Hi, the city is about to tender for its care-home dining rooms, and I want us in it. They're short of hands at mealtimes and need a robot that carries plates from the kitchen to the tables, following magnetic tape on the floor. The tape is 30 mm wide and laid as a one-way loop, with a 125 kHz radio tag at each table. Expect about 200 robots a year. The homes' own caretakers will do the repairs with ordinary hand tools, so a battery or a worn wheel has to be a quick job.

It needs three levels, each taking 10 kg, four 170 mm plates or a 200 mm jug. Residents help themselves sitting down, from the front or the back, so keep the top level under 1 m. A litre of spilled soup has to stay on its level and away from the electrics. It gets wiped down, never hosed. Aisles are tight: at most 460 wide, 550 deep and 1,450 mm high, and it must turn on the spot within 700 mm. Two people lift it into a van, so 45 kg at most. It should show and say which table it is serving.

Floors are tile, sometimes wet, up to 5 mm out of flat, with falls of up to 2 percent. Loaded, it should do at least 0.5 m/s and stop within 300 mm on level wet tile. It must wait for feet and chair legs in its way. It also needs a stop button that anyone can reach and that works even if the computer hangs. Some doors have 5 degree ramps. Staff wheel it over those by hand, switched off, and it mustn't tip there when loaded. The homes have 24 V chargers, and one charge has to last 7 hours.

**Design reasoning**

**What the dining room asks of the chassis**

Three levels of 10 kg make 30 kg of load. Summed in stock sheet gauges, the robot itself comes to 43.6 kg, 5 kg of it ballast, and leads and coats may bring it to 45 kg. So I work with 428 N empty where weight helps, and with 736 N loaded where it hinders. With the dishes' weight 50 mm above each level, the loaded centre of mass lies about 450 mm high on a base 450 wide and 500 deep. Standing up is therefore as hard a problem as driving. The other is grip, on wet tile that is 5 mm out of flat.

**Six wheels, two of them sprung**

Two drive wheels at the back and one castor in front would always touch the floor. But with the axle 155 mm behind the middle, the front corners sweep a radius of about 456 mm, and the aisle allows 350. So the axle goes at mid-depth, where the corners sweep 328 mm.

That needs castors at both ends. If the drive wheels were fixed as well, a 5 mm dip would leave one hanging. So the body stands on four castors, and each drive wheel rides on its own sprung arm with 8.4 mm of travel each way.

The spring gives 33 N, 175 mm behind the pivot; the wheel is 120 mm behind it. That puts 33 × 175 / 120 = 48 N on the tyre, and the drive's own weight adds about 20 N. Each tyre bears 68 N whatever the trays carry, and an estimated 54 to 81 N on a floor 5 mm out.

The pivot lies ahead of the wheel, 54 mm above the floor, so driving pulls the arm down. At a friction of 0.6 a tyre grips with 0.6 × 68 / (1 − 0.6 × 54 / 120) = 56 N, or 44 N in a dip. With the pivot behind, a tyre in a dip would hold only 25 N. Starting loaded up a 2 percent fall at 0.4 m/s² takes 33 N a wheel.

**Motors and reducers**

Rolling at a coefficient of 0.03 takes 22 N, a 2 degree slope 26 N and 0.4 m/s² another 30 N. That is 39 N a wheel, or 2.4 N m at a radius of 62.5 mm. A 24 V, 40 W motor with a 30:1 planetary gearbox gives 2 N m continuously and 5 N m at the 3.5 A limit. The gearbox is good for 8 N m. At 3,000 rpm the 125 mm wheel runs at 0.65 m/s, so I plan on 0.6 m/s. Two sealed 6002 bearings in the gearbox carry the overhung wheel.

**Arms that keep the wheels square**

Each arm is a folded channel of 4.76 mm S235. It turns on a 10 mm pin in two flanged bronze bushes, over a folded support. Two dowels 48 mm apart square the support on the floor plate. A stem through the arm's tail carries a rubber buffer for droop, and a rubber bump stop inside the spring for rise.

**Sheet steel throughout**

At 200 a year, moulds for a shell this size have little to do, and every change would mean new tools. Laser-cut, folded and welded sheet needs none. The floor plate is 3.04 mm S235 with three edges folded up. Shells, deck and trays are 1.21 mm DC01, and the uprights 1.52 mm. Painted pieces are powder coated. The ballast is four 80 mm lengths of 100 × 20 mm flat bar, 1.26 kg each, screwed to the floor plate ahead of and behind the drive wheels.

**A tower open at front and back**

One column at the back would leave each tray hanging 210 mm out to its middle, with 98 × 0.21 = 21 N m at its root, and would block one side. Two flat uprights at mid-depth leave front and back free. With 10 kg placed 120 mm off the middle, the nearer stud on each side takes 98 / 2 × (120 + 40) / 80 = 98 N.

A 6.35 mm plate rises from the frame into each upright. If 45 N pushes sideways at the screen and the trays give no help, each plate sees 19.6 N m at the plinth, which is 47 MPa.

**Keeping soup out of the electrics**

The top of the base is the lowest level: a welded pan with a brim 21 mm above its floor, holding over 4 litres. The uprights need holes in that floor, so each ends above a closed plinth as high as the brim, and its cable comes up through a pipe inside the upright. The pan's rim hangs over the shells' shoulder as a drip edge, with a foam seal behind it pressed from 5 to 3.5 mm. The raised trays have welded corners, and their press-in studs seal their own holes.

**Sensing, supply and stopping**

A 16-point magnetic bar leads the axle by 165 mm and hangs 25 mm above the floor. The tag reader hangs from an acetal lid in a slit window, so the steel close round its coil forms no closed ring. Four ultrasonic probes look ahead at 87 mm height. A 7 inch screen and a voice module name the table.

The battery, 24 V and 15 Ah, lies on the floor plate, where its 3.2 kg helps stability. At 66.4 kg loaded the robot would draw 35 W; at 75 kg I allow 35 × 75 / 66.4 = 40 W. With 15 percent in reserve, 12 Ah would last only 6.1 hours. These 360 Wh last 7.6.

The stop button stands on top of the header. It opens the motor relay and puts the motor bridges to sleep, both without software. The relay then lays a resistor across the bridges' supply, which brakes the motors through the bridges' diodes. The main switch parts both motors from their bridges, so the robot rolls freely when off.

**Cables**

All leads run inside. One upright takes the screen's lead and the other the stop button's, through openings that pass their plugs. Motor leads hang in slack bows to the swinging arms.

**Assembly and service**

Castors, floor sensors, arms, battery cradle and ballast go onto the floor plate first, then the welded frame with its deck. The tower is built lying on the bench, lowered over its two plates and bolted. The front shell follows, then the electronics on one slide-in plate, the wheels, the rear shell and the battery.

The battery comes out through a hatch with four screws, after a strap with two. For a wheel, unplug the rear shell's loom through the hatch, take out twelve screws and slide the shell off. The wheel is then held by one screw.

**Check against the brief**

The model that follows lacks the castor brakes, the two further stop buttons and the higher tray rims asked for below. These, the treads' grip in the wet and the tip test hold up its release.

- Size within 460 × 550 × 1,450 mm: met. 454 wide over the screw heads, 528 deep from timer to switch knob, 1,317 high with the stop button.
- Turning within 700 mm: met, 656 mm.
- Mass up to 45 kg: not shown yet. The 43.6 kg sum leaves 1.4 kg for leads and coats, which may need all of it; to be weighed. The castor brakes, the two further stop buttons and the higher tray rims are not in that sum, so as much ballast must come off as they weigh.
- Levels: met for size. Four 170 mm plates fit, as two take 340 of the 366 mm between the hems. The tightest opening above a rim is 242 mm for the 200 mm jug, and the top rim is at 878 mm, under 1 m. The 10 kg loads are to be proved.
- Spills and wiping: met for volume on falls up to 2 percent, where each raised tray holds over 2 litres. Missed on a 5 degree ramp taken straight, where one holds 0.5 × 20.8² / tan 5° × 372 mm³ = 0.9 litre, so its rim must rise by 2 mm. Seals to be tested.
- Speed: 0.6 m/s planned; to be tested.
- Dry tile 5 mm out of flat: met by calculation, as a tyre in a dip grips with 44 N and needs 33 N.
- Following the tape, reading the tags, showing and saying the table: to be tested.
- Wet tile with a 2 percent fall: missed at the worst place until the treads prove their grip. Steady running takes 37 N. At a friction of 0.25, polyurethane treads would give 38 N, but only 30 N with both in a dip. So the treads are of soft rubber, and must reach 0.35 in the wet, to be measured: that would make 45 N there.
- Stopping on level wet tile: estimated at 260 mm; to be tested.
- Obstacles: to be tested. Low probes see feet and chair legs, not table tops.
- Stop button: the circuit needs no computer; to be tested. Reach is missed for people sitting down, as the button is 1,317 mm high. Two more in series, front and back and no higher than the top rim, must put one within their reach. Their housings beside the trays, and covered ways for their leads from the uprights, are still to be worked out.
- Ramps of 5 degrees: met by calculation when taken straight, but with little to spare crosswise. Straight, with all plates at the downhill end, (722 − 136) × 0.193 − 722 × 0.45 × tan 5° − 98 × 0.40 = 45 N m holds it down. Standing across the ramp with all plates stacked against the downhill side, a base 410 mm wide without ballast, 651 N loaded, would be held down by only about 6 N m. The greater width adds (651 − 136) × 0.02 = 10 N m, and 71 N more weight low down adds 71 × 0.135 = 10 N m, less 98 × 0.02 = 2 N m for plates that can stand farther out. That makes about 24 N m, which is still little, so staff should take ramps straight. The tip test must include this stand, and if it fails there, the levels must sit lower. Standing there by itself is missed: it has no holding brake and rolls away above about 3 degrees, so staff must hold it. Switched off, its castors need brakes that come on by themselves when staff let go; how a grip frees them while they swivel is still to be worked out. Brakes on the drives would slide facing down a wet ramp, where at 45 kg and a friction of 0.35 the tyres hold 41 N and 64 − 18 = 46 N is needed; the castors' hold there is to be tested.
- Wheeling by hand: about 30 N empty on the level, and 30 + 9 + 64 = 103 N loaded up a 5 degree ramp, estimated.
- Seven hours on 24 V: open. The 7.6 hours before the 15 percent reserve is touched are under a tenth more, on an estimated draw and a new battery. Draw and ageing are to be measured, and a larger pack fitted if they eat up the difference.
- The homes' 24 V chargers: their end voltage and plug must be asked for, as the pack is LiFePO4 and its socket a GX16 with three contacts.
- Caretaker repairs: met for the battery, with six screws and hex keys. A wheel takes seventeen screws, so whether that is quick is to be tested.

The weak spot is a push at the screen. On a base of 410 by 450 mm without ballast, (357 − 136) × 125 / 1,207 = 23 N sideways would lift two castors of the empty robot. The castors could not go farther out in it, as lengthways they would swivel almost up to the shell, and sideways their pads would leave only 9 mm. So the base is 450 by 500 mm, takes the castors out with it and carries the ballast. That way (428 − 136) × 145 / 1,207 = 35 N lifts two castors, and about 48 N held there could take it over. Pushed backward there while switched off, it rolls at about 30 N, and (428 − 136) × 193 / 1,207 = 47 N would lift the castors. Staff should push at the height of the lower raised tray. A tip test must show whether the tower has to come down too.

design.py (build123d, millimetres) builds the pieces and their assembly, and ends with product, the parts list, where each made piece names the folder of its shop programs. Its other words: bodies: what moves as one, the first standing still; joins: how the copies of a body hold; joints: a tree, each at 0 in the pose drawn; stops: copies that meet at the end of a range; couples: gears, screws, belts and cables; rolls: how it runs on the floor; springs: their two ends; cables: drawn only; order: each copy with the way it comes from, and how far; show: about six seconds of the product at work; along: threaded on before the wire is fixed; carries: the load of its use; yearly: how many are made in a year; spec: the ratings, loads, sizes and flows of such a product; drives: what moves each axis; tools: tool points with their payload; unit: two parts of one bought reducer or screw. Part 1 of 3:

FILE: design.py
"""Tape-guided food delivery robot: a sheet-steel base on four castors and two sprung drive wheels, three trays and a screen."""
import math

from build123d import *


# ---------------------------------------------------------------- sizes
# Cut edges are brushed round before coating, but drawn square
# Sheet gauges and their inside bend radii
COVER_T, SKIN_T, STIFF_T, FILL_T, FLOOR_T, ARM_T, BAR_T = 0.76, 1.21, 1.52, 2.28, 3.04, 4.76, 6.35
BEND_R = {COVER_T: 0.8, SKIN_T: 1.2, STIFF_T: 1.6, FLOOR_T: 3.2, ARM_T: 5}
SEAM, PLAY = 0.2, 0.5  # gap of a welded seam; play round a folded piece, for its tolerance and the coats
CLEAR = {3: 3.4, 4: 4.5, 5: 5.5, 6: 6.6, 8: 9}  # clearance holes
COARSE = {3: 3.6, 4: 4.8}  # the same in covers, which meet folded and welded pieces
CLINCH = {3: (4.2, 6.3, 1.5), 4: (5.4, 7.9, 2), 5: (6.4, 8.7, 2), 6: (8.7, 11, 4)}  # self-clinching nuts: hole, body, height
STANDOFF_D, SLOT_L = 4.2, 8  # slots take up the welded frame's tolerance
STUD_L, STUD_HOLE, STUD_NECK, STUD_HEAD = 10, 5.5, 5.56, (9.5, 2.5)  # M5 press-in studs with a ribbed neck and a round head
RIVET_NUT, RIVET_NUT_FLANGE = (6, 10), (9, 0.8)  # M4

# Base
BASE_W, BASE_D, BASE_R = 450, 500, 20
FLOOR_Z, SHELL_H = 35, 275
SHELL_TOP = FLOOR_Z + SHELL_H
FLOOR_TOP = FLOOR_Z + FLOOR_T
NEST = SKIN_T + PLAY  # floor plate and deck rim lie this far inside the shell's outer face
RIM_GAP, RIM_H = 2, 24  # the dark seam between the shells' round shoulder and the rim, and the rim
RIM_TOP = SHELL_TOP + RIM_GAP + RIM_H
SIDE_FLANGE, SEAL, SEAL_SQUEEZE = 9, (6, 5), 1.5  # the shells' top flange along the sides, and the seal between it and the deck: width and height
DECK_Z = SHELL_TOP + SEAL[1] - SEAL_SQUEEZE + SKIN_T
FLOOR_LIP, ARCH_R, ARCH_W, FLOOR_WEB = 25, 67, 20, 20  # folded edge, its arch round each wheel, and the web between the motors
HATCH_W, HATCH_H, HATCH_LAP = 210, 230, 19  # opening in the back
VENT, VENT_PITCH, VENT_Z, GRILLE_D, GRILLE_PITCH = (60, 4), (76, 11), 70, 4, 8
SPLIT_Y, STRIP, STRIP_Z, STRIP_LAP, STRIP_LEAD = -165, (12, 220), 176, 3, 10  # the joint of front and rear shell in each side, and the strip behind it
FRONT_BOLT_Y, REAR_BOLT_Y, SHELL_BOLT_Z, DECK_BOLT_Z, HATCH_BOLTS = [SPLIT_Y - 20], [SPLIT_Y + 25, 185], 51, 299, (230, 200)
HANGER, HANGER_BOLTS, HANGER_Y = (66, 14), REAR_BOLT_Y[0] - FRONT_BOLT_Y[0], -(REAR_BOLT_Y[0] + FRONT_BOLT_Y[0]) / 2  # the brackets that the shells hang on

# Tower
HEIGHT = 1295
TRAY_W, TRAY_D, TRAY_H, TRAY_PITCH = 374, 420, 22, 273
HEM, HEM_R, TRAY_BOLTS, TRAY_BOLT_H, TRAY_CORNER = 6.5, 0.65, 80, 9, 4
TRAY_Z = [SHELL_TOP + TRAY_PITCH, SHELL_TOP + 2 * TRAY_PITCH]
UPRIGHT_D, UPRIGHT_T, UPRIGHT_LIP = 110, 14, 13  # the cover lies on top of the thickness
FOOT_GAP, PLINTH_STEP = 2, 2  # each upright ends on a gasket above a plinth, which stands out this far round it
UPRIGHT_X, UPRIGHT_Z = TRAY_W / 2, RIM_TOP + FOOT_GAP
WEB_X, UPRIGHT_H = UPRIGHT_X + STIFF_T, HEIGHT - UPRIGHT_Z  # the channel's floor and its length
PLINTH_X, PLINTH_D, PLINTH_H, RIM_X = UPRIGHT_X - PLINTH_STEP, UPRIGHT_D + 2 * PLINTH_STEP, RIM_TOP - FILL_T - DECK_Z, BASE_W / 2 - NEST - SKIN_T
HEADER_H, HEADER_R, HEADER_RETURN = 175, 8, 22
HEADER_Z = HEIGHT - HEADER_H
HEADER_MID = HEIGHT - HEADER_H / 2
BEZEL, BEZEL_RIM, BEZEL_T = (170, 122), 5, 2
SCREEN = (BEZEL[0] - 2 * BEZEL_RIM, BEZEL[1] - 2 * BEZEL_RIM, 30)
SCREEN_BOLTS, CLAMP_W, CLAMP_SPAN, GASKET_T, GASKET_SET = (110, 70), 20, 126, 3, 2.1  # the gasket free and squeezed
HEADER_BOLTS, BACK_BOLTS, COVER_BOLT_Z, COVER_PITCH = (44, 135), (348, 135), 430, 210
DISH_D, DISH_H = 170, 14

# Front panel: x and height
PROBE_PITCH, PROBE_Z, PROBE_D, PROBE_HOLE, PROBE_L = 92, 87, 22, 19, 19
PROBES = [((k - 1.5) * PROBE_PITCH, PROBE_Z) for k in range(4)]
PANEL_X = 1.5 * PROBE_PITCH
ROCKERS, ROCKER_HOLE, ROCKER_L = [(-PANEL_X, 254), (PANEL_X, 254)], (13, 19.2), 17
START_AT, BUTTON_THREAD, BUTTON_HOLE, BUTTON_L = (0, 264), 22, 22.3, 46  # IEC 60947 22 mm pilot devices
TIMER_AT, TIMER_FACE, TIMER_HOLE, TIMER_L = (PANEL_X, 184), (52, 56, 8), 45, 85  # DIN 43700 cut-out, 45 x 45
TIMER_WINDOW, TIMER_WINDOW_Y, THUMBWHEELS, THUMB_PITCH, THUMB_Y, TIMER_PLUG = (40, 18), 12.5, 6, 6.4, -8, (31, 16)
GAUGE_AT, GAUGE_FACE, GAUGE_HOLE, GAUGE_L = (-109, 191), (38, 18), (35, 15), 22
TEST_AT, TEST_THREAD, TEST_L = (-107, 165), 12, 24
# Back panels and the header's top
MAIN_AT, CHARGE_AT, CHARGE_THREAD, CHARGE_L = (155, 240), (-155, 240), 16, 22
MAIN_BLOCK, MAIN_SPIGOT, MAIN_SOCKET = (44, 44, 44), 23, (15.4, 15.4, 9)  # the cam switch's contact block, and where it latches on its operator
MAIN_L = MAIN_SPIGOT - MAIN_SOCKET[2] + MAIN_BLOCK[2]
STOP_AT, STOP_D, STOP_H = (-145, 35), 30, 22
SPEAKER_AT, SPEAKER_FRAME, SPEAKER_BOLTS, SPEAKER_T, SPEAKER_L = (0, 215), 66, 53, 2, 28

# Castors: 50 x 24 wheels, as far out as they can swivel inside the shell
CASTOR_X, CASTOR_Y, CASTOR_H, CASTOR_D, CASTOR_W, TRAIL = 160, 208, 68, 50, 24, 15
CASTOR_PLATE, CASTOR_PLATE_T, CASTOR_BOLTS, CASTOR_SWEEP = 60, 2, 44, 43
PAD_W = 2 * CASTOR_SWEEP + 10

# Ballast: lengths of 100 x 20 flat bar between posts and shell
BALLAST, BALLAST_X, BALLAST_Y, BALLAST_BOLTS = (20, 80, 100), 205, 115, 40

# Drive
WHEEL_D, WHEEL_W, TRACK, TREAD = 125, 30, 340, 8
AXLE_Z, ARM_X = WHEEL_D / 2, 145
RATIO, MOTOR_RPM = 30, 3000
FLANGE, FLANGE_T, MOTOR_FLANGE_T, FLANGE_PCD, PILOT_D, PILOT_H = 60, 10, 5, 70, 36, 3
GEAR_D, GEAR_L, MOTOR_D, MOTOR_L, ENCODER_D, ENCODER_L = 56, 52, 52, 66, 44, 12
JOURNAL_D, BEARING_D, BEARING_W, BEARING_Z = 15, 32, 9, (-7, -19)  # two 6002-2RS
SHAFT_D, SHOULDER = 12, 5.5
KEY, KEY_L, KEY_SEAT, KEYWAY = 4, 12, 2.5, 7.8  # DIN 6885 A 4 x 4 x 12
HUB_D, HUB_RIM, HUB_L, BOSS_D, HUB_WINDOW, HUB_CHAMFER = WHEEL_D - 2 * TREAD, 5, 16.5, 26, 22, 0.3
BOSS_H = TRACK / 2 - WHEEL_W / 2 - ARM_X - SHOULDER
WASHER_D, WASHER_T = 18, 2  # ISO 7094 M5

# Suspension. The body stands on its four castors. Each drive wheel trails on an arm of its own, which a spring presses down and two buffers stop after 8.4 mm each way.
#   The spring gives 33 N and 1.26 N/mm, so each tyre bears 68 N whatever the trays carry, and 54 to 81 N on a floor 5 mm out of true.
PIVOT_Y, PIVOT_Z, SWING = -120, 54, 4
ARM_HALF, ARM_RELIEF, ARM_NOSE, ARM_TOP, FORK_W, FORK_LOW, FORK_TAPER = 34, 5, 16, 73, 52, 12, 4
BUSH_BORE, BUSH_D, BUSH_L, BUSH_FLANGE, BUSH_FLANGE_T, END_FLOAT = 10, 14, 8, 18, 2, 0.8
SUPPORT_W, SUPPORT_L, SUPPORT_CROWN, SUPPORT_BOLTS = FORK_W - ARM_T - 2 * BUSH_FLANGE_T - END_FLOAT, 60, 10.5, 24
SUPPORT_X, SUPPORT_Y = ARM_X + (ARM_T - FORK_W) / 2, PIVOT_Y + 12
DOWEL_D, DOWEL_L, DOWEL_SPAN, DOWEL_SEAT, DOWEL_HOLE = 4, 8, 48, 3.98, 4.1
PIN_D, PIN_HEAD, PIN_HEAD_H, PIN_GROOVE, PIN_GROOVE_W, PIN_TIP = 9.95, 15, 3, 8, 1.05, 2.5  # groove for a DIN 6799 8 clip
PIN_GRIP = SUPPORT_W + END_FLOAT + 2 * BUSH_L + PLAY
STEM_X, STEM_Y, TAB_W, TAB_SLOT = 124, 55, 32, (16, 13)
STEM_D, STEM_THREAD, STEM_HEX, STEM_END, STEM_RELIEF = 10, 8, 15.875, 15, (6.2, 2.5)
BUFFER_D, BUFFER_WALL, BUFFER_L, BUMP_L, CAP_D, CAP_BORE, CAP_T = 20.637, 5.556, 10, 39, 30, 8.4, 3  # the cap is a fender washer for M8
TAB_RISE = round((STEM_Y - PIVOT_Y + BUFFER_D / 2) * math.tan(math.radians(SWING)), 1)
COLLAR_H = round(ARM_TOP - ARM_T - TAB_RISE - BUFFER_L - FLOOR_TOP, 1)  # the arm's tab lands on the buffer at full droop
SPRING_D, SPRING_WIRE, SPRING_COILS, SPRING_FREE, SPRING_L = 28, 2.2, 11, 78, TAB_RISE + BUMP_L  # and on the bump stop, inside the spring, at full rise
STEM_H = ARM_TOP + SPRING_L - FLOOR_TOP

# Frame under the deck
TUBE, TUBE_WALL, TUBE_R, POST_Y, RAIL_L = 19.05, 1.5, 2, 101, 450
MAST_X = WEB_X + 0.4  # room for the coats of trays, uprights and mast plates; the uprights' free ends give 1 mm to 15 N
FRAME_X, RAIL_Z = MAST_X - TUBE / 2, DECK_Z - SKIN_T - TUBE
FOOT, FOOT_BOLTS = (28, 54), 36
POST_H = RAIL_Z - FLOOR_TOP - BAR_T
MAST_W, MAST_H, MAST_BOLTS, MAST_Z = 62, 117, 44, (356, 400)

# Battery and floor sensors
BATTERY, BATTERY_Y, PACK_PLUG, PACK_PLUG_Y, PACK_PINS, HANDLE, HANDLE_Z = (130, 160, 100), 118, (16, 8, 18), 62, 7.2, (80, 22, 14), 86  # XT60 plug
CRADLE_PLAY, CRADLE_FOOT, CRADLE_X, CRADLE_BOLTS = 1, 17, 77.5, 110
STRAP_Z, STRAP_W, CUSHION_T, CUSHION_SQUEEZE = 92, 30, 6, 2
STRAP_Y = BATTERY_Y + BATTERY[1] / 2 + CUSHION_T - CUSHION_SQUEEZE
TAPE_Y, TAPE_Z, TAPE_BAR, TAPE_BOLTS, BRACKET_BOLTS = -165, 25, (136, 22, 30), 100, (90, 56)
TAG_Y, TAG_READER, TAG_BOLTS, TAG_WINDOW, TAG_SLIT, LEAD_BOSS = -82, (66, 44, 18), 40, (140, 84), 4, (9, 8)
CARRIER, CARRIER_T, CARRIER_BOLTS = (172, 82), 4, (156, 56)

# Electronics
SHELF_Z, SHELF_LIP, SHELF_BOLT_Z, SHELF_PLAY, SHELF_LEAD_IN = 180, 22, 167, 2.5, 3
GUIDE_X, GUIDE_W, GUIDE_H, GUIDE_L = FRAME_X - TUBE / 2, 14, SHELF_LIP + 2, 220
SHELF_W, SHELF_D = 2 * (GUIDE_X - SKIN_T - SHELF_PLAY), 2 * (POST_Y + RIVET_NUT_FLANGE[1] + SKIN_T) + TUBE
BOARD_T, BOARD_LIFT, BOARD_INSET, BOARD_HOLE, BOARD_R = 1.6, 10, 5, 3.2, 3
BOARD_Z = SHELF_Z - SKIN_T + BOARD_LIFT
CONTROLLER, CONTROLLER_AT, DRIVER, DRIVER_AT = (150, 100), (-80, -52), (100, 70), (80, -40)
XH_PITCH, XH_ENDS, SOCKET_GAP, SOCKET_ROW, SOCKET_H, POWER_SOCKET_H = 2.5, 2.4, 4, 43, 10, 16
# Sockets and their ways. Those with as many ways have the same pins and voltage, so a plug that fits does no harm
FRONT_ROW = {"tape": 4, "tag": 4, "start": 5, "sonar": 4, "timer": 5, "driver": 12}
BACK_ROW = {"stop": 3, "supply": 2, "voice": 4, "left encoder": 6, "relay": 7, "right encoder": 6, "screen": 4}
DRIVER_LINK, VH_PITCH, VH_HOLE = (0, -28, FRONT_ROW["driver"]), 3.96, 1.7
DRIVER_SOCKETS = {"left motor": (-26, 22, 2), "power": (0, 22, 3), "right motor": (26, 22, 2)}
EAR, EAR_T = 8, 2  # mounting ears of the bought modules
MODULES = {"Converter": ((-108, 60), (60, 50, 22)), "Voice module": ((-22, 48), (44, 30, 16)), "Terminal block": ((0, 92), (84, 22, 14)),
           "Relay": ((95, 46), (28, 28, 26)), "Fuse holder": ((110, 90), (40, 30, 14)), "Ultrasonic unit": ((72, -94), (84, 26, 18)), "Loom socket": ((-98, 98), (48, 22, 14))}
TERMINAL_H, FUSE_PITCH, LOOM_PLUG = 4, 16, (22, 18, 10)
RESISTOR, RESISTOR_BOLTS, RESISTOR_LUG = (27, 14, 14), (18.3, 19.8), 22
GROMMET, GROMMET_LIP = (14, 18), 1.5  # bore and hole; the leads pass with their plugs on
PIPE, PIPE_WALL, PIPE_R, PIPE_L = (7.938, 15.875), 0.9, 1.2, 14  # passes a 4-way XH plug, 12.3 x 5.7
RISER_X, RISER_Y = WEB_X + PLAY + PIPE[0] / 2, 42.5
LANE_Y, CLIP_Z = 20, (520, 760, 1000)
MOTOR_LEAD_X, ENCODER_LEAD_X, LEAD_Y = 45, 21, 14

SIDES = {"left": -1, "right": 1}
UP, DOWN, FORE, AFT = (0, 0, 1), (0, 0, -1), (0, -1, 0), (0, 1, 0)
ON, UNDER = (Align.CENTER, Align.CENTER, Align.MIN), (Align.CENTER, Align.CENTER, Align.MAX)


# ---------------------------------------------------------------- places
def at(point, way=UP):
    """A place at the point, whose z runs along the way."""
    return Location(Plane(point, x_dir=(0, 0, 1) if way[0] else (-1, 0, 0) if way == AFT else (1, 0, 0), z_dir=way))


def front(x, z):
    return at((x, -BASE_D / 2, z), FORE)


def back(x, z, y=BASE_D / 2):
    return at((x, y, z), AFT)


def grid(w, d, x=0, y=0):
    return [(x + i * w / 2, y + j * d / 2) for i in (-1, 1) for j in (-1, 1)]


def behind(places, grip):
    """Where the nuts stand for these screws."""
    return [p * Pos(0, 0, -grip) * Rot(180, 0, 0) for p in places]


def local(home, places):
    """The places as the piece at home has them."""
    return Locations(*[home.inverse() * p for p in places])


def in_row(sockets, y):
    """Place and ways of each socket, side by side."""
    widths = [XH_PITCH * ways + XH_ENDS + SOCKET_GAP for ways in sockets.values()]
    return {name: (sum(widths[:k]) + (widths[k] - sum(widths)) / 2, y, ways) for k, (name, ways) in enumerate(sockets.items())}


CONTROLLER_SOCKETS = {**in_row(FRONT_ROW, -SOCKET_ROW), **in_row(BACK_ROW, SOCKET_ROW)}
FLOOR_AT, DECK_AT, RIM_AT, SHELF_AT = Pos(0, 0, FLOOR_Z), Pos(0, 0, DECK_Z - SKIN_T), Pos(0, 0, SHELL_TOP + RIM_GAP), Pos(0, 0, SHELF_Z)
HATCH_AT, HEADER_AT, TAG_AT = back(0, FLOOR_Z), Pos(0, 0, HEADER_Z), Pos(0, TAG_Y, FLOOR_TOP)
HEADER_BACK_AT, SCREEN_AT = back(0, HEADER_MID, UPRIGHT_D / 2 - SKIN_T), at((0, -UPRIGHT_D / 2 - GASKET_SET, HEADER_MID), FORE)
CRADLE_AT, STRAP_AT, BRACKET_AT = Pos(0, BATTERY_Y, FLOOR_TOP), back(0, STRAP_Z, STRAP_Y), Pos(0, TAPE_Y, FLOOR_TOP)
HANDS = [Rot(0, 0, 90 - 90 * s) for s in SIDES.values()]  # what stands on the right stands on the left too, half a turn round
UPRIGHTS = [hand * Pos(UPRIGHT_X, 0, UPRIGHT_Z) for hand in HANDS]
HANGERS = [hand * Pos(MAST_X, y, DECK_BOLT_Z) for hand in HANDS for y in (-HANGER_Y, HANGER_Y)]
SHELL_CORNERS = [Pos(s * (BASE_W / 2 - BASE_R), end * (BASE_D / 2 - BASE_R), SHELL_TOP - BEND_R[SKIN_T] - SKIN_T) * Rot(0, 0, end * (90 - 45 * s) - 45) for end in (-1, 1) for s in SIDES.values()]
CASTORS = [Pos(x, y, CASTOR_H) for x, y in grid(2 * CASTOR_X, 2 * CASTOR_Y)]
POSTS = [Pos(x, y, FLOOR_TOP) for x, y in grid(2 * FRAME_X, 2 * POST_Y)]
BALLASTS = [Pos(x, y, FLOOR_TOP) for x, y in grid(2 * BALLAST_X, 2 * BALLAST_Y)]
GEARMOTORS = [at((s * ARM_X, 0, AXLE_Z), (s, 0, 0)) for s in SIDES.values()]
WHEELS = [p * Pos(0, 0, SHOULDER) for p in GEARMOTORS]
SUPPORTS = [Pos(s * SUPPORT_X, SUPPORT_Y, FLOOR_TOP) for s in SIDES.values()]
DOWELS = [p * Pos(0, y, ARM_T - DOWEL_L) for p in SUPPORTS for y in (-DOWEL_SPAN / 2, DOWEL_SPAN / 2)]
PINS = [at((s * (SUPPORT_X + (PIN_GRIP - PLAY) / 2), PIVOT_Y, PIVOT_Z), (s, 0, 0)) for s in SIDES.values()]
BUSHES = [at((s * x, PIVOT_Y, PIVOT_Z), (s * way, 0, 0)) for s in SIDES.values() for x, way in ((ARM_X, -1), (ARM_X - FORK_W + ARM_T, 1))]
STEMS = [Pos(s * STEM_X, STEM_Y, FLOOR_TOP) for s in SIDES.values()]
GUIDES = [Pos(s * GUIDE_X, 0, SHELF_Z - SHELF_LIP) * Rot(0, 0, 90 + 90 * s) for s in SIDES.values()]
TRAY_CORNERS = [Pos(x, y, z) for z in TRAY_Z for x, y in grid(TRAY_W - TRAY_CORNER, TRAY_D - TRAY_CORNER)]
BOARDS = {"Controller board": (Pos(*CONTROLLER_AT, BOARD_Z), CONTROLLER), "Driver board": (Pos(*DRIVER_AT, BOARD_Z), DRIVER)}
MODULE_AT = {name: Pos(*spot, SHELF_Z) for name, (spot, size) in MODULES.items()}
RESISTOR_AT = Pos(135, 18, SHELF_Z)
STRIPS = [at((s * (BASE_W / 2 - 2 * SKIN_T), SPLIT_Y, STRIP_Z), (s, 0, 0)) * Rot(0, 0, 90 + 90 * s) for s in SIDES.values()]
PIPES = [hand * Pos(RISER_X, RISER_Y, RIM_TOP - FILL_T) for hand in HANDS]
CLIPS = [at((s * WEB_X, s * LANE_Y, z), (s, 0, 0)) for s in SIDES.values() for z in CLIP_Z]
SHELF_GROMMETS = [Pos(s * x, LEAD_Y, SHELF_Z) for s in SIDES.values() for x in (MOTOR_LEAD_X, ENCODER_LEAD_X)]
HEADER_GROMMETS = [at((s * WEB_X, 0, HEADER_MID), (s, 0, 0)) for s in SIDES.values()]


def flange_bolts():
    return [Rot(0, 0, 45 + 90 * k) * Pos(FLANGE_PCD / 2, 0, 0) for k in range(4)]


def board_bolts(size):
    return grid(size[0] - 2 * BOARD_INSET, size[1] - 2 * BOARD_INSET)


def vh_pins(ways):
    return [((k - (ways - 1) / 2) * VH_PITCH, 0) for k in range(ways)]


def castor_bolts(*castors):
    return [c * at((x, y, -CASTOR_PLATE_T), DOWN) for c in castors for x, y in grid(CASTOR_BOLTS, CASTOR_BOLTS)]


def ear_bolts(name):
    return [MODULE_AT[name] * Pos(s * (MODULES[name][1][0] / 2 + EAR), 0, EAR_T) for s in (-1, 1)]


def pair(span):
    return [-span / 2, span / 2]


def side_bolts(x, ys, zs, out=1):
    """Rows of screws on both sides."""
    return [at((s * x, y, z), (s * out, 0, 0)) for s in SIDES.values() for y in ys for z in zs]


# Screws and studs
BOLTS = {
    "castor": castor_bolts(*CASTORS),
    "support": [p * at((0, y, -FLOOR_T), DOWN) for p in SUPPORTS for y in pair(SUPPORT_BOLTS)],
    "foot": [p * at((0, y, -FLOOR_T), DOWN) for p in POSTS for y in pair(FOOT_BOLTS)],
    "ballast": [p * at((0, y, -FLOOR_T), DOWN) for p in BALLASTS for y in pair(BALLAST_BOLTS)],
    **{f"{side} gearhead": [p * b * Pos(0, 0, ARM_T) for b in flange_bolts()] for side, p in zip(SIDES, GEARMOTORS)},
    **{f"{side} motor": behind([p * b for b in flange_bolts()], GEAR_L + MOTOR_FLANGE_T) for side, p in zip(SIDES, GEARMOTORS)},
    **{f"{side} wheel": [p * Pos(0, 0, HUB_L + WASHER_T)] for side, p in zip(SIDES, WHEELS)},
    "cradle": [CRADLE_AT * Pos(x, y, SKIN_T) for x, y in grid(2 * CRADLE_X, CRADLE_BOLTS)],
    "strap": [STRAP_AT * Pos(s * CRADLE_X, 0, STIFF_T) for s in (-1, 1)],
    "bracket": [BRACKET_AT * Pos(x, y, STIFF_T) for x, y in grid(*BRACKET_BOLTS)],
    "tape sensor": [Pos(x, TAPE_Y, TAPE_Z + TAPE_BAR[2] + STIFF_T) for x in pair(TAPE_BOLTS)],
    "tag reader": [TAG_AT * Pos(x, 0, CARRIER_T) for x in pair(TAG_BOLTS)],
    "carrier": [TAG_AT * Pos(x, y, CARRIER_T) for x, y in grid(*CARRIER_BOLTS)],
    "module": [p for name in MODULES for p in ear_bolts(name)],
    "resistor": [RESISTOR_AT * Pos(s * RESISTOR_BOLTS[0] / 2, s * RESISTOR_BOLTS[1] / 2, EAR_T) for s in (-1, 1)],
    "board": [place * Pos(x, y, BOARD_T) for place, size in BOARDS.values() for x, y in board_bolts(size)],
    "shelf": [back(x, SHELF_BOLT_Z, SHELF_D / 2) for x in pair(2 * FRAME_X)],
    "front foot": side_bolts(BASE_W / 2, FRONT_BOLT_Y, [SHELL_BOLT_Z]),
    "front top": side_bolts(BASE_W / 2, FRONT_BOLT_Y, [DECK_BOLT_Z]),
    "rear foot": side_bolts(BASE_W / 2, REAR_BOLT_Y, [SHELL_BOLT_Z]) + side_bolts(BASE_W / 2, [0], [AXLE_Z + ARCH_R + ARCH_W / 2]),
    "rear top": side_bolts(BASE_W / 2, [REAR_BOLT_Y[0], *[HANGER_Y + y for y in pair(HANGER_BOLTS)]], [DECK_BOLT_Z]),
    "hatch": [HATCH_AT * Pos(x, y, SKIN_T) for x, y in grid(*HATCH_BOLTS, 0, (HATCH_H + HATCH_LAP) / 2)],
    "speaker": [back(x, z, BASE_D / 2 + SKIN_T) for x, z in grid(SPEAKER_BOLTS, SPEAKER_BOLTS, *SPEAKER_AT)],
    "mast": side_bolts(UPRIGHT_X, pair(MAST_BOLTS), MAST_Z, -1),
    "tray": side_bolts(UPRIGHT_X - SKIN_T, pair(TRAY_BOLTS), [z + TRAY_BOLT_H for z in TRAY_Z], -1),
    "header": side_bolts(UPRIGHT_X - SKIN_T, pair(HEADER_BOLTS[0]), [HEADER_MID + z for z in pair(HEADER_BOLTS[1])], -1),
    "cover": side_bolts(UPRIGHT_X + UPRIGHT_T + COVER_T, [0], range(COVER_BOLT_Z, HEIGHT, COVER_PITCH)),
    "header back": [HEADER_BACK_AT * Pos(x, y, SKIN_T) for x, y in grid(*BACK_BOLTS)],
    "screen": [SCREEN_AT * at((x, y, -SCREEN[2] - STIFF_T), DOWN) for x, y in grid(*SCREEN_BOLTS)],
}


def uses(*names):
    return {name: BOLTS[name] for name in names}


# Every fastener by its use. The screws of the drives, castors, ballast, frame and mast plates go in with medium threadlocker
FASTENERS = {
    "Screw M3x6": uses("board", "resistor", "cover", "header back"),
    "Screw M3x8": uses("speaker"),
    "Screw M4x6": uses("strap", "module", "front top", "rear top", "hatch"),
    "Screw M4x8": uses("cradle", "bracket", "shelf", "front foot", "rear foot"),
    "Screw M4x10": uses("tape sensor", "screen", "tag reader", "carrier"),
    "Screw M5x8": uses("castor"),
    "Stud M5": uses("tray", "header"),
    "Screw M5x12": uses("left gearhead", "right gearhead", "left motor", "right motor", "left wheel", "right wheel"),
    "Screw M6x8": uses("mast"),
    "Screw M6x10": uses("foot", "ballast"),
    "Screw M6x12": uses("support"),
    "Lock nut M3": {"speaker": behind(BOLTS["speaker"], SKIN_T + SPEAKER_T)},
    "Lock nut M5": {use: behind(BOLTS[use], SKIN_T + STIFF_T) for use in ("tray", "header")},
    "Lock nut M8": {"stem foot": behind(STEMS, FLOOR_T), "stem top": [p * Pos(0, 0, STEM_H + CAP_T) for p in STEMS]},
    "Rivet nut M4": {"shelf": [p * Pos(0, 0, -SKIN_T - RIVET_NUT_FLANGE[1]) for p in BOLTS["shelf"]]},
    "Clinch nut M3": {"header back": behind(BOLTS["header back"], 2 * SKIN_T), "resistor": behind(BOLTS["resistor"], EAR_T + SKIN_T)},
    "Clinch nut M4": {"strap": behind(BOLTS["strap"], STIFF_T + SKIN_T), "module": behind(BOLTS["module"], EAR_T + SKIN_T),
                      "hanger": [p * at((BASE_W / 2 - NEST - STIFF_T - MAST_X, y, 0), (-1, 0, 0)) for p in HANGERS for y in pair(HANGER_BOLTS)], "hatch": behind(BOLTS["hatch"], 2 * SKIN_T),
                      "floor": [nut for use, grip in (("cradle", SKIN_T), ("bracket", STIFF_T), ("carrier", CARRIER_T), ("front foot", NEST), ("rear foot", NEST)) for nut in behind(BOLTS[use], grip + FLOOR_T)]},
    "Clinch nut M5": {"castor": behind(BOLTS["castor"], CASTOR_PLATE_T + FLOOR_T)},
    "Clinch nut M6": {"support": behind(BOLTS["support"], FLOOR_T + ARM_T)},
    "Board standoff": {"board": [p * Pos(0, 0, -BOARD_T - BOARD_LIFT) for p in BOLTS["board"]]},
    "Cover standoff": {"cover": [p * Pos(0, 0, -COVER_T - UPRIGHT_T) for p in BOLTS["cover"]]},
}
SOCKETS = [(name, BOARDS["Controller board"][0] * Pos(x, y, BOARD_T), ways) for name, (x, y, ways) in CONTROLLER_SOCKETS.items()]
SOCKETS.append(("link", BOARDS["Driver board"][0] * Pos(*DRIVER_LINK[:2], BOARD_T), DRIVER_LINK[2]))
POWER_SOCKETS = {name: BOARDS["Driver board"][0] * Pos(x, y, BOARD_T) for name, (x, y, ways) in DRIVER_SOCKETS.items()}


# ---------------------------------------------------------------- sections
def folded(corners, t, radii=None):
    """The section of a sheet whose middle runs through the corners, folded at each with these inside radii."""
    points = [Vector(*c) for c in corners]
    ways = [(b - a).normalized() for a, b in zip(points, points[1:])]
    lefts = [Vector(-w.Y, w.X) for w in ways]
    with BuildSketch() as section:
        with BuildLine():
            for side in (t / 2, -t / 2):
                here = points[0] + lefts[0] * side
                for k, r in enumerate(radii or [BEND_R[t]] * (len(points) - 2)):
                    run = (r + t / 2) * math.tan(math.radians(ways[k].get_angle(ways[k + 1])) / 2)
                    start = points[k + 1] - ways[k] * run + lefts[k] * side
                    if (start - here).length > 1e-6:
                        Line(here, start)
                    here = points[k + 1] + ways[k + 1] * run + lefts[k + 1] * side
                    TangentArc(start, here, tangent=ways[k])
                Line(here, points[-1] + lefts[-1] * side)
            for k in (0, -1):
                Line(points[k] + lefts[k] * t / 2, points[k] - lefts[k] * t / 2)
        make_face()
    return section.sketch


def shell_blank(end, lips):
    """One end of the base, with its two sides as far as y = lips. Its straight runs are flanged inward at the top, which gives it its shoulder and keeps it stiff."""
    t, corner_x, corner_y = SKIN_T, BASE_W / 2 - BASE_R, end * (BASE_D / 2 - BASE_R)
    x, y, top, root = BASE_W / 2 - t / 2, end * (BASE_D / 2 - t / 2), SHELL_H - t / 2, SHELL_H - setback(t)
    with BuildPart() as shell:
        extrude(folded([(x, lips), (x, y), (-x, y), (-x, lips)], t, [BASE_R - t] * 2), root, dir=UP)
        extrude(Plane.YZ * folded([(y, root - 1), (y, top), (corner_y, top)], t), corner_x, both=True)
        for s in SIDES.values():
            extrude(Plane.XZ.offset(-lips) * folded([(s * x, root - 1), (s * x, top), (s * (BASE_W / 2 - SIDE_FLANGE), top)], t), abs(corner_y - lips), dir=(0, end, 0))
    return shell.part


def riser_holes():
    """For the mast plate and the cable pipe, in a plinth's cap and its gasket."""
    with BuildSketch() as holes:
        with Locations((MAST_X + BAR_T / 2, 0)):
            Rectangle(BAR_T + SEAM, MAST_W + SEAM)
        with Locations((RISER_X, RISER_Y)):
            RectangleRounded(PIPE[0] + SEAM, PIPE[1] + SEAM, PIPE_R)
    return holes.sketch


def polygon(plane, *points):
    with BuildSketch(plane) as outline:
        with BuildLine():
            Polyline(*points, close=True)
        make_face()
    return outline.sketch


def lathed(*points):
    """A half section through (radius, z) points, to be revolved about z."""
    return polygon(Plane.XZ, *points)


def slots(places, turn):
    """Slots for M4 screws at these places, to be cut along their z."""
    with BuildSketch(*places) as cuts:
        SlotOverall(SLOT_L, COARSE[4], rotation=turn)
    return cuts.sketch


def setback(t):
    """From a fold's outer face to the end of the flat."""
    return BEND_R[t] + t


# ---------------------------------------------------------------- chassis
def make_floor_plate():
    # Carries the whole base; open at the castors, drives and floor sensors. Each side lip arches over its wheel, which slides off through it
    t, x, y, axle = FLOOR_T, BASE_W / 2 - NEST, BASE_D / 2 - NEST, AXLE_Z - FLOOR_Z
    flat_x, flat_y, side_y, nose_x = x - setback(t), y - setback(t), BASE_D / 2 - BASE_R, CASTOR_X - CASTOR_SWEEP
    with BuildPart() as floor:
        with BuildSketch():
            Rectangle(2 * flat_x, 2 * side_y)
            Rectangle(2 * CASTOR_X + PAD_W + 8, 2 * CASTOR_Y + CASTOR_PLATE)  # under the castor pads
            with Locations((0, (y - flat_y) / 2)):
                Rectangle(2 * nose_x, y + flat_y)
            with Locations(*grid(2 * CASTOR_X, 2 * CASTOR_Y + 2 * CASTOR_SWEEP)):
                RectangleRounded(2 * CASTOR_SWEEP, 4 * CASTOR_SWEEP, 20, mode=Mode.SUBTRACT)
            for s in SIDES.values():
                for start, width in ((FLOOR_WEB / 2, MOTOR_D), (ARM_X - GEAR_L - 15, FLANGE + 10)):  # motor and gearhead
                    with Locations((s * (start + TRACK / 2) / 2, 0)):
                        RectangleRounded(TRACK / 2 - start, width, 4, mode=Mode.SUBTRACT)
                with Locations((s * (ARM_X - 4 + ARCH_R), 0)):
                    RectangleRounded(2 * ARCH_R, 2 * ARCH_R, 6, mode=Mode.SUBTRACT)  # wheel
                with Locations((s * (ARM_X + 3), STEM_Y)):
                    RectangleRounded(14, TAB_W + 12, 4, mode=Mode.SUBTRACT)  # the arm's tail
            with Locations((0, TAPE_Y)):
                RectangleRounded(TAPE_BAR[0] + 12, TAPE_BAR[1] + 10, 4, mode=Mode.SUBTRACT)
            with Locations((0, TAG_Y)):
                RectangleRounded(*TAG_WINDOW, 8, mode=Mode.SUBTRACT)
            with Locations((FLOOR_WEB, TAG_Y / 2)):
                Rectangle(TAG_SLIT, -TAG_Y, mode=Mode.SUBTRACT)  # no steel ring closes round the tag reader
        extrude(amount=t)
        for s in SIDES.values():
            extrude(Plane.XZ * folded([(s * (flat_x - 1), t / 2), (s * (x - t / 2), t / 2), (s * (x - t / 2), FLOOR_LIP)], t), side_y, both=True)
            with BuildSketch(Plane.YZ.offset(s * x)):
                with Locations((0, axle)):
                    Circle(ARCH_R + ARCH_W)
                with Locations((0, FLOOR_LIP)):
                    Rectangle(2 * side_y, 2 * side_y, align=(Align.CENTER, Align.MAX), mode=Mode.SUBTRACT)
            extrude(amount=-s * t)
            with BuildSketch(Plane.YZ.offset(s * x)):
                SlotCenterToCenter(2 * axle, 2 * ARCH_R, rotation=90)
            extrude(amount=-s * 3 * t, mode=Mode.SUBTRACT)
        extrude(Plane.YZ * folded([(1 - flat_y, t / 2), (t / 2 - y, t / 2), (t / 2 - y, FLOOR_LIP)], t), nose_x, both=True)
        for places, d in ((BOLTS["support"] + BOLTS["foot"] + BOLTS["ballast"], CLEAR[6]), (DOWELS, DOWEL_HOLE), (STEMS, CLEAR[8]), (FASTENERS["Clinch nut M4"]["floor"], CLINCH[4][0])):
            with local(FLOOR_AT, places):
                Hole(d / 2, 8)
    return floor.part


def make_castor_pad():
    # A bridge over the notch in each corner of the floor plate
    x, foot = PAD_W / 2 - FLOOR_T / 2, FLOOR_TOP - CASTOR_H
    with BuildPart() as pad:
        extrude(Plane.XZ * folded([(-x, foot), (-x, FLOOR_T / 2), (x, FLOOR_T / 2), (x, foot)], FLOOR_T), CASTOR_PLATE / 2, both=True)
        with GridLocations(CASTOR_BOLTS, CASTOR_BOLTS, 2, 2):
            Hole(CLINCH[5][0] / 2)
    return pad.part


def make_post():
    # Square tube; its hole vents it, and in the rear posts takes the rivet nut for the electronics plate
    with BuildPart() as post:
        with BuildSketch():
            RectangleRounded(TUBE, TUBE, TUBE_R)
            RectangleRounded(TUBE - 2 * TUBE_WALL, TUBE - 2 * TUBE_WALL, TUBE_R - TUBE_WALL, mode=Mode.SUBTRACT)
        extrude(amount=POST_H)
        with Locations(back(0, SHELF_BOLT_Z - FLOOR_TOP - BAR_T, TUBE / 2)):
            Hole(RIVET_NUT[0] / 2, TUBE / 2)
    return post.part


def make_plate_guide():
    # A channel on the inside of two posts, in which the electronics plate slides and rests
    t = SKIN_T
    with BuildPart() as guide:
        extrude(Plane.XZ * folded([(GUIDE_W, -t / 2), (t / 2, -t / 2), (t / 2, GUIDE_H + t / 2), (GUIDE_W, GUIDE_H + t / 2)], t), GUIDE_L / 2, both=True)
    return guide.part


def make_top_rail():
    # Square tube under the deck
    with BuildPart() as rail:
        with BuildSketch(Plane.XZ):
            RectangleRounded(TUBE, TUBE, TUBE_R)
            RectangleRounded(TUBE - 2 * TUBE_WALL, TUBE - 2 * TUBE_WALL, TUBE_R - TUBE_WALL, mode=Mode.SUBTRACT)
        extrude(amount=RAIL_L / 2, both=True)
    return rail.part


def make_post_foot():
    # Tapped M6 for screws from under the floor plate
    with BuildPart() as foot:
        with BuildSketch():
            RectangleRounded(*FOOT, 4)
        extrude(amount=BAR_T)
        with GridLocations(0, FOOT_BOLTS, 1, 2):
            Hole(6 / 2)
    return foot.part


def make_ballast():
    # Sawn from flat bar, and tapped M6 for screws from under the floor plate
    with BuildPart() as ballast:
        Box(*BALLAST, align=ON)
        with Locations(*[at((0, y, 0), DOWN) for y in pair(BALLAST_BOLTS)]):
            Hole(6 / 2, 12)
    return ballast.part


def make_mast_plate():
    # Stands up from a top rail through deck and plinth into an upright, and takes its four M6
    with BuildPart() as mast:
        with BuildSketch():
            with Locations((0, MAST_H / 2)):
                RectangleRounded(MAST_W, MAST_H, 5)
        extrude(amount=BAR_T)
        with Locations(*[(s * MAST_BOLTS / 2, z - RAIL_Z) for s in (-1, 1) for z in MAST_Z]):
            Hole(6 / 2)
    return mast.part


def make_front_shell():
    """The front and its two round corners, with the panel cut-outs."""
    with BuildPart() as shell:
        add(shell_blank(-1, SPLIT_Y - PLAY))
        with local(FLOOR_AT, [front(*p) for p in PROBES]):
            Hole(PROBE_HOLE / 2, 5)
        with local(FLOOR_AT, [front(*START_AT)]):
            Hole(BUTTON_HOLE / 2, 5)
        with local(FLOOR_AT, [front(*TEST_AT)]):
            Hole(TEST_THREAD / 2 + 0.15, 5)
        for spots, size in ((ROCKERS, ROCKER_HOLE), ([TIMER_AT], (TIMER_HOLE, TIMER_HOLE)), ([GAUGE_AT], GAUGE_HOLE)):
            with local(FLOOR_AT, [front(*p) for p in spots]):
                Box(*size, 10, mode=Mode.SUBTRACT)
        with local(FLOOR_AT, BOLTS["front top"]):
            Hole(COARSE[4] / 2, 5)
        extrude(slots([FLOOR_AT.inverse() * p for p in BOLTS["front foot"]], 0), -5, mode=Mode.SUBTRACT)
    return shell.part


def make_rear_shell():
    # Sides and back in one; it hangs on its upper screws, slides off backward and bares boards and wheels while the tower stands
    # Over the hatch, flange and wall are an angle of 20 x 45, which the shell's own weight stresses to about 23 MPa when it lies on its side
    with BuildPart() as shell:
        add(shell_blank(1, SPLIT_Y))
        with local(FLOOR_AT, [back(*MAIN_AT)]):
            Hole(BUTTON_HOLE / 2, 5)
        with local(FLOOR_AT, [back(*CHARGE_AT)]):
            Hole(CHARGE_THREAD / 2 + 0.15, 5)
        with BuildSketch(Plane(FLOOR_AT.inverse() * HATCH_AT)):
            RectangleRounded(HATCH_W, 2 * HATCH_H, 10)
        extrude(amount=-5, mode=Mode.SUBTRACT)
        with local(FLOOR_AT, BOLTS["rear top"]):
            Hole(COARSE[4] / 2, 5)
        extrude(slots([FLOOR_AT.inverse() * p for p in BOLTS["rear foot"]], 0), -5, mode=Mode.SUBTRACT)
        with local(FLOOR_AT, BOLTS["hatch"]):
            Hole(CLINCH[4][0] / 2, 5)
    return shell.part


def make_shell_corner():
    # Closes a shell's top between two flanges. It is welded tight and ground round like their shoulder, but drawn square
    with BuildPart() as corner:
        Cylinder(BASE_R - SKIN_T / 2, FILL_T, 90, align=Align.MIN)
    return corner.part


def make_shell_hanger():
    # Welded to a top rail, below the shells' flange; takes two of their upper screws. The front pair also backs the top of their joint
    x, y = BASE_W / 2 - NEST - STIFF_T / 2 - MAST_X, HANGER[0] / 2 - STIFF_T / 2
    with BuildPart() as hanger:
        extrude(folded([(0, -y), (x, -y), (x, y), (0, y)], STIFF_T), HANGER[1] / 2, both=True)
        with Locations(Plane.YZ):
            with GridLocations(HANGER_BOLTS, 0, 2, 1):
                Hole(CLINCH[4][0] / 2)
    return hanger.part


def make_seam_strip():
    # Inside the front shell's edge; its free half is bent in, leads the rear shell's edge on and backs it
    t, (w, length), lead = SKIN_T, STRIP, math.radians(STRIP_LEAD)
    with BuildPart() as strip:
        extrude(Plane.YZ * folded([(-w, t / 2), (STRIP_LAP, t / 2), (STRIP_LAP + w * math.cos(lead), t / 2 - w * math.sin(lead))], t), length / 2, both=True)
    return strip.part


def make_hatch():
    # Covers the battery's way out; has the vents and the speaker's grille
    grille = SPEAKER_AT[1] - FLOOR_Z
    with BuildPart() as hatch:
        with BuildSketch():
            RectangleRounded(HATCH_W + 2 * HATCH_LAP, HATCH_H + HATCH_LAP, 6, align=(Align.CENTER, Align.MIN))
            with Locations((0, VENT_Z)):
                with GridLocations(*VENT_PITCH, 2, 6):
                    SlotOverall(*VENT, mode=Mode.SUBTRACT)
            with Locations((0, grille)):
                Circle(GRILLE_D / 2, mode=Mode.SUBTRACT)
                for ring in (1, 2, 3):
                    with PolarLocations(GRILLE_PITCH * ring, 6 * ring):
                        Circle(GRILLE_D / 2, mode=Mode.SUBTRACT)
        extrude(amount=SKIN_T)
        with local(HATCH_AT, BOLTS["hatch"]):
            Hole(COARSE[4] / 2)
        with local(HATCH_AT, BOLTS["speaker"]):
            Hole(CLEAR[3] / 2)
    return hatch.part


def make_deck():
    """The lowest tray's floor, welded onto both top rails. Its two slots, for mast plate and cable, lie dry inside the plinths."""
    inset, start, end = NEST + SKIN_T, -MAST_W / 2 - PLAY, RISER_Y + PIPE[1] / 2
    with BuildPart() as deck:
        with BuildSketch():
            RectangleRounded(BASE_W - 2 * inset, BASE_D - 2 * inset, BASE_R - inset)
            with Locations(*[hand * Pos(MAST_X, start) for hand in HANDS]):
                Rectangle(BAR_T + PLAY, end - start, align=Align.MIN, mode=Mode.SUBTRACT)
        extrude(amount=SKIN_T)
    return deck.part


def make_deck_rim():
    """Stands round the deck. Its lower edge hangs in front of the seal and drips onto the shells' shoulder; its seam is at the back."""
    x, y = BASE_W / 2 - NEST - SKIN_T / 2, BASE_D / 2 - NEST - SKIN_T / 2
    with BuildPart() as rim:
        extrude(folded([(SEAM / 2, y), (x, y), (x, -y), (-x, -y), (-x, y), (-SEAM / 2, y)], SKIN_T, [BASE_R - NEST - SKIN_T] * 4), RIM_H, dir=UP)
    return rim.part


def make_rim_seal():
    # Stuck under the deck, in the corner behind the rim. The shells' flanges press it square to its glue, by 30% and with about 40 N a metre
    inset = NEST + SKIN_T
    with BuildPart() as seal:
        with BuildSketch():
            RectangleRounded(BASE_W - 2 * inset, BASE_D - 2 * inset, BASE_R - inset)
            RectangleRounded(BASE_W - 2 * (inset + SEAL[0]), BASE_D - 2 * (inset + SEAL[0]), BASE_R - inset - SEAL[0], mode=Mode.SUBTRACT)
        extrude(amount=-SEAL[1])
        fillet(seal.edges().group_by(Axis.Z)[0], 1)  # its hollow is left out
    return seal.part


def make_plinth_wall():
    # The foot of an upright: welded tight to deck and rim from inside the pan, so that the pan has no slit or pocket below its brim
    x, y = PLINTH_X + SKIN_T / 2, PLINTH_D / 2 - SKIN_T / 2
    with BuildPart() as wall:
        extrude(folded([(RIM_X, -y), (x, -y), (x, y), (RIM_X, y)], SKIN_T), PLINTH_H, dir=UP)
    return wall.part


def make_plinth_cap():
    # Closes the plinth level with the rim's top. Pipe, then mast plate are welded tight to its underside on the bench, where the torch is free all round
    with BuildPart() as cap:
        with BuildSketch() as outline:
            with Locations((RIM_X, 0)):
                Rectangle(RIM_X - PLINTH_X - SKIN_T / 2, PLINTH_D - SKIN_T, align=(Align.MAX, Align.CENTER))
            fillet(outline.vertices().group_by(Axis.X)[0], BEND_R[SKIN_T] + SKIN_T / 2)
            add(riser_holes(), mode=Mode.SUBTRACT)
        extrude(amount=FILL_T)
    return cap.part


def make_foot_gasket():
    # Seals upright and cover onto the plinth, and takes up 0.5 up or down, so that the screws alone set the tower's height
    with BuildPart() as gasket:
        with BuildSketch():
            with Locations((UPRIGHT_X - PLINTH_STEP / 2, 0)):
                RectangleRounded(UPRIGHT_T + COVER_T + PLINTH_STEP, UPRIGHT_D + PLINTH_STEP, 2, align=(Align.MIN, Align.CENTER))
            add(riser_holes(), mode=Mode.SUBTRACT)
        extrude(amount=GASKET_T)
    return gasket.part


def make_cable_pipe():
    # Stands on a plinth's cap inside the upright, so that no water follows the cable down
    with BuildPart() as pipe:
        with BuildSketch():
            RectangleRounded(*PIPE, PIPE_R)
            RectangleRounded(PIPE[0] - 2 * PIPE_WALL, PIPE[1] - 2 * PIPE_WALL, PIPE_R - PIPE_WALL, mode=Mode.SUBTRACT)
        extrude(amount=PIPE_L)
    return pipe.part


# ---------------------------------------------------------------- tower
def make_upright():
    """A channel, open to the outside and closed at the top."""
    t, half = STIFF_T, UPRIGHT_D / 2 - COVER_T - PLAY
    y, top = half - t / 2, UPRIGHT_H - t / 2
    with BuildPart() as upright:
        extrude(folded([(UPRIGHT_LIP, -y), (t / 2, -y), (t / 2, y), (UPRIGHT_LIP, y)], t), UPRIGHT_H - setback(t), dir=UP)
        extrude(Plane.XZ * folded([(t / 2, top - 10), (t / 2, top), (UPRIGHT_T - PLAY, top)], t), half - setback(t), both=True)
        for places, d in ((BOLTS["mast"], CLEAR[6]), (BOLTS["tray"] + BOLTS["header"], CLEAR[5]), (FASTENERS["Cover standoff"]["cover"], STANDOFF_D), (HEADER_GROMMETS, GROMMET[1])):
            with local(UPRIGHTS[1], places):
                Hole(d / 2, 5)
    return upright.part


def make_upright_cover():
    """Laps over the channel's flanges and hides the cable and the nuts."""
    t = COVER_T
    x, y = UPRIGHT_T + t / 2, UPRIGHT_D / 2 - t / 2
    with BuildPart() as cover:
        extrude(folded([(2, -y), (x, -y), (x, y), (2, y)], t), UPRIGHT_H, dir=UP)
        with local(UPRIGHTS[1], BOLTS["cover"]):
            Hole(COARSE[3] / 2, 5)
    return cover.part


def make_tray():
    """A pan with its rims hemmed inward, and a notch in each corner for the filler."""
    t, w, d = SKIN_T, TRAY_W - 2 * TRAY_CORNER, TRAY_D - 2 * TRAY_CORNER
    with BuildPart() as tray:
        for plane, reach, length in ((Plane.XZ, TRAY_W / 2, d), (Plane.YZ, TRAY_D / 2, w)):
            outer, inner = reach - t / 2, reach - 2 * HEM_R - 1.5 * t
            rim = [(outer, t / 2), (outer, TRAY_H - t / 2), (inner, TRAY_H - t / 2), (inner, TRAY_H - HEM)]
            extrude(plane * folded([(-u, z) for u, z in rim[::-1]] + rim, t, [HEM_R] * 2 + [BEND_R[t]] * 2 + [HEM_R] * 2), length / 2, both=True)
        with local(Pos(0, 0, TRAY_Z[0]), BOLTS["tray"]):
            Hole(STUD_HOLE / 2, 3)
    return tray.part


def make_tray_corner():
    # Filler of square bar, welded to floor, rims and hems and ground flush, so that the tray holds liquid and has no bare sheet ends
    with BuildPart() as corner:
        Box(TRAY_CORNER, TRAY_CORNER, TRAY_H, align=ON)
    return corner.part

def make_header():
    """Front and sides in one, with returns for the back cover."""
    t = SKIN_T
    x, fore, aft, end = TRAY_W / 2 - t / 2, t / 2 - UPRIGHT_D / 2, UPRIGHT_D / 2 - 1.5 * t, TRAY_W / 2 - HEADER_RETURN
    with BuildPart() as header:
        extrude(folded([(-end, aft), (-x, aft), (-x, fore), (x, fore), (x, aft), (end, aft)], t, [BEND_R[t], HEADER_R - t, HEADER_R - t, BEND_R[t]]), HEADER_H, dir=UP)
        with local(HEADER_AT, [SCREEN_AT]):
            Box(SCREEN[0] + 1, SCREEN[1] + 1, 10, mode=Mode.SUBTRACT)
        for places, d in ((BOLTS["header"], STUD_HOLE), (BOLTS["header back"], CLINCH[3][0]), (HEADER_GROMMETS, GROMMET[1])):
            with local(HEADER_AT, places):
                Hole(d / 2, 5)
    return header.part


def make_header_lid():
    """Closes the header below."""
    t = SKIN_T
    with BuildPart() as lid:
        with BuildSketch() as outline:
            with Locations((0, -t / 2)):
                Rectangle(TRAY_W - 2 * t, UPRIGHT_D - 3 * t)
            fillet(outline.vertices().group_by(Axis.Y)[0], HEADER_R - t)
            fillet(outline.vertices().group_by(Axis.Y)[-1], 2)
            Rectangle(TRAY_W - 2 * HEADER_RETURN - 1, UPRIGHT_D - 2 * t)
        extrude(amount=t)
    return lid.part


def make_header_top():
    # Carries the stop button, in reach from all sides and pressed toward the floor; in a corner, where the header backs it against a blow
    with BuildPart() as top:
        add(make_header_lid())
        with Locations(STOP_AT):
            Hole(BUTTON_HOLE / 2)
    return top.part


def make_header_back():
    # A plain cover over screen and stop button
    with BuildPart() as cover:
        with BuildSketch():
            RectangleRounded(TRAY_W - 2, HEADER_H, 2)
        extrude(amount=SKIN_T)
        with local(HEADER_BACK_AT, BOLTS["header back"]):
            Hole(COARSE[3] / 2)
    return cover.part


def make_screen_clamp():
    # Its legs bear inside the header's front, and its screws draw the bezel onto the gasket
    t, y, leg = STIFF_T, CLAMP_SPAN / 2, SCREEN[2] - GASKET_SET - SKIN_T
    with BuildPart() as clamp:
        extrude(Plane.YZ * folded([(-y, leg), (-y, -t / 2), (y, -t / 2), (y, leg)], t), CLAMP_W / 2, both=True)
        with GridLocations(0, SCREEN_BOLTS[1], 1, 2):
            Hole(CLEAR[4] / 2)
    return clamp.part


def make_screen_gasket():
    # Foam behind the bezel: it takes up the clamps' tolerance and keeps out wiping water
    with BuildPart() as gasket:
        with BuildSketch():
            RectangleRounded(*BEZEL, 1.5)
            Rectangle(SCREEN[0] + 1, SCREEN[1] + 1, mode=Mode.SUBTRACT)
        extrude(amount=-GASKET_T)
    return gasket.part


# ---------------------------------------------------------------- drive
def make_right_arm():
    # A channel over the pivot. Its outer cheek runs back to the gearmotor and on to the tab that the spring bears on
    t, r = ARM_T, BEND_R[ARM_T]
    top, pivot = ARM_TOP - AXLE_Z, PIVOT_Z - AXLE_Z
    root, low, high = top - setback(t), pivot - FORK_LOW, pivot - FORK_LOW + FORK_TAPER
    nose, neck, tip, inner = PIVOT_Y - ARM_NOSE, -ARM_HALF - ARM_RELIEF, STEM_Y + TAB_W / 2, setback(t) - FORK_W
    belly = [(nose, root), (nose, high), (nose + FORK_TAPER, low), (PIVOT_Y + ARM_NOSE, low)]
    with BuildPart() as arm:
        with BuildSketch(Plane.YZ) as cheek:
            with BuildLine():
                Polyline((tip, root), (ARM_HALF, root), (ARM_HALF, ARM_HALF), (-ARM_HALF, ARM_HALF), (-ARM_HALF, root), *belly,
                         (7 - ARCH_R, high), (-ARM_HALF, -ARM_HALF), (ARM_HALF, -ARM_HALF), (tip, 6 - ARM_HALF), close=True)
            make_face()
            fillet(cheek.vertices().filter_by(lambda v: abs(v.Y) > ARM_HALF - 10), 5)
            with Locations(*[(y, root) for y in pair(2 * ARM_HALF + ARM_RELIEF)]):
                SlotCenterToCenter(2, ARM_RELIEF, rotation=90, mode=Mode.SUBTRACT)  # bend reliefs
        extrude(amount=t)
        extrude(polygon(Plane.YZ.offset(-FORK_W), (neck, root), *belly, (neck, high)), t, dir=(1, 0, 0))
        extrude(polygon(Plane.XY.offset(top), (inner, nose), (-r, nose), (-r, neck), (inner, neck)), t, dir=DOWN)
        for x, to, start, stop in ((t / 2, -r - 1, nose, neck), (t / 2 - FORK_W, inner + 1, nose, neck), (t / 2, STEM_X - ARM_X - TAB_W / 2, tip - TAB_W, tip)):
            extrude(Plane.XZ.offset(-start) * folded([(x, root - 1), (x, top - t / 2), (to, top - t / 2)], t), stop - start, dir=AFT)
        with Locations(Plane.YZ):
            Hole(PILOT_D / 2 + 0.15, 2 * t)
            with Locations(*flange_bolts()):
                Hole(CLEAR[5] / 2, 2 * t)
            with Locations((PIVOT_Y, pivot)):
                Hole(BUSH_D / 2)  # both cheeks reamed in line
        with BuildSketch(Plane.XY.offset(top)):
            with Locations((STEM_X - ARM_X, STEM_Y)):
                SlotOverall(*TAB_SLOT, rotation=90)
        extrude(amount=-t, mode=Mode.SUBTRACT)
    return arm.part


def make_left_arm():
    with BuildPart() as arm:
        add(make_right_arm())
        mirror(about=Plane.YZ, mode=Mode.REPLACE)
    return arm.part


def make_arm_support():
    # The clevis inside an arm's channel; two dowels square it on the floor plate
    t, x, pivot = ARM_T, (SUPPORT_W - ARM_T) / 2, PIVOT_Z - FLOOR_TOP
    with BuildPart() as support:
        extrude(Plane.XZ * folded([(-x, pivot + SUPPORT_CROWN), (-x, t / 2), (x, t / 2), (x, pivot + SUPPORT_CROWN)], t), SUPPORT_L / 2, both=True)
        fillet(support.edges().filter_by(Axis.X).group_by(Axis.Z)[-1], 12)
        with Locations(Plane.YZ * Pos(PIVOT_Y - SUPPORT_Y, pivot)):
            Hole(BUSH_BORE / 2)  # both legs reamed in line
        with GridLocations(0, SUPPORT_BOLTS, 1, 2):
            Hole(CLINCH[6][0] / 2, 2 * t)
        with GridLocations(0, DOWEL_SPAN, 1, 2):
            Hole(DOWEL_SEAT / 2, 2 * t)
    return support.part


def make_pivot_pin():
    # Headed, with a groove for its clip
    r, groove, end = PIN_D / 2, -PIN_GRIP - PIN_GROOVE_W, -PIN_GRIP - PIN_GROOVE_W - PIN_TIP
    with BuildPart() as pin:
        revolve(lathed((0, PIN_HEAD_H), (PIN_HEAD / 2, PIN_HEAD_H), (PIN_HEAD / 2, 0), (r, 0), (r, -PIN_GRIP), (PIN_GROOVE / 2, -PIN_GRIP), (PIN_GROOVE / 2, groove), (r, groove), (r, end), (0, end)), Axis.Z)
        rings = pin.edges().filter_by(GeomType.CIRCLE).sort_by(Axis.Z)
        chamfer([rings[0], rings[-1]], 0.6)
    return pin.part


def make_buffer_stem():
    # Stands through the arm's tab, with the buffer on its hexagon collar, and bump stop and spring under its cap. M8 at both ends
    with BuildPart() as stem:
        with BuildSketch():
            RegularPolygon(STEM_HEX / 2, 6, major_radius=False)
        extrude(amount=COLLAR_H)
        Cylinder(STEM_D / 2, STEM_H, align=ON)
        with Locations(Pos(0, 0, STEM_H), Rot(180, 0, 0)):
            Cylinder(STEM_RELIEF[0] / 2, STEM_RELIEF[1], align=ON)
            with Locations((0, 0, STEM_RELIEF[1])):
                Cylinder(STEM_THREAD / 2, STEM_END - STEM_RELIEF[1], align=ON)
        rings = stem.edges().filter_by(GeomType.CIRCLE).sort_by(Axis.Z)
        chamfer([rings[0], rings[-1]], 0.9)
    return stem.part


def make_ring(outer, bore, length):
    with BuildPart() as ring:
        Cylinder(outer / 2, length, align=ON)
        Hole(bore / 2)
    return ring.part


def make_buffer():
    # Rubber tube that grips the stem and ends the arm's droop
    return make_ring(BUFFER_D, BUFFER_D - 2 * BUFFER_WALL, BUFFER_L)


def make_bump_stop():
    # The same tube, longer: it guides the spring and ends the arm's rise
    return make_ring(BUFFER_D, BUFFER_D - 2 * BUFFER_WALL, BUMP_L)


def make_drive_spring():
    # Compression spring with closed ends, at its fitted length between the arm's tab and the stem's cap
    return make_ring(SPRING_D, SPRING_D - 2 * SPRING_WIRE, SPRING_L)


# The bought drive wheel: a soft rubber tread bonded to a dished aluminium core
def make_wheel_hub():
    r, top = HUB_D / 2, BOSS_H + WHEEL_W
    with BuildPart() as hub:
        revolve(lathed((SHAFT_D / 2, 0), (BOSS_D / 2, 0), (BOSS_D / 2, BOSS_H), (r, BOSS_H), (r, top), (r - HUB_RIM, top), (r - HUB_RIM, HUB_L), (SHAFT_D / 2, HUB_L)), Axis.Z)
        chamfer(hub.edges().filter_by(GeomType.CIRCLE).group_by(Axis.Z)[0], HUB_CHAMFER)
        Box(KEYWAY, KEY, top, align=(Align.MIN, Align.CENTER, Align.MIN), mode=Mode.SUBTRACT)
        with Locations(*flange_bolts()):
            Hole(HUB_WINDOW / 2)
    return hub.part
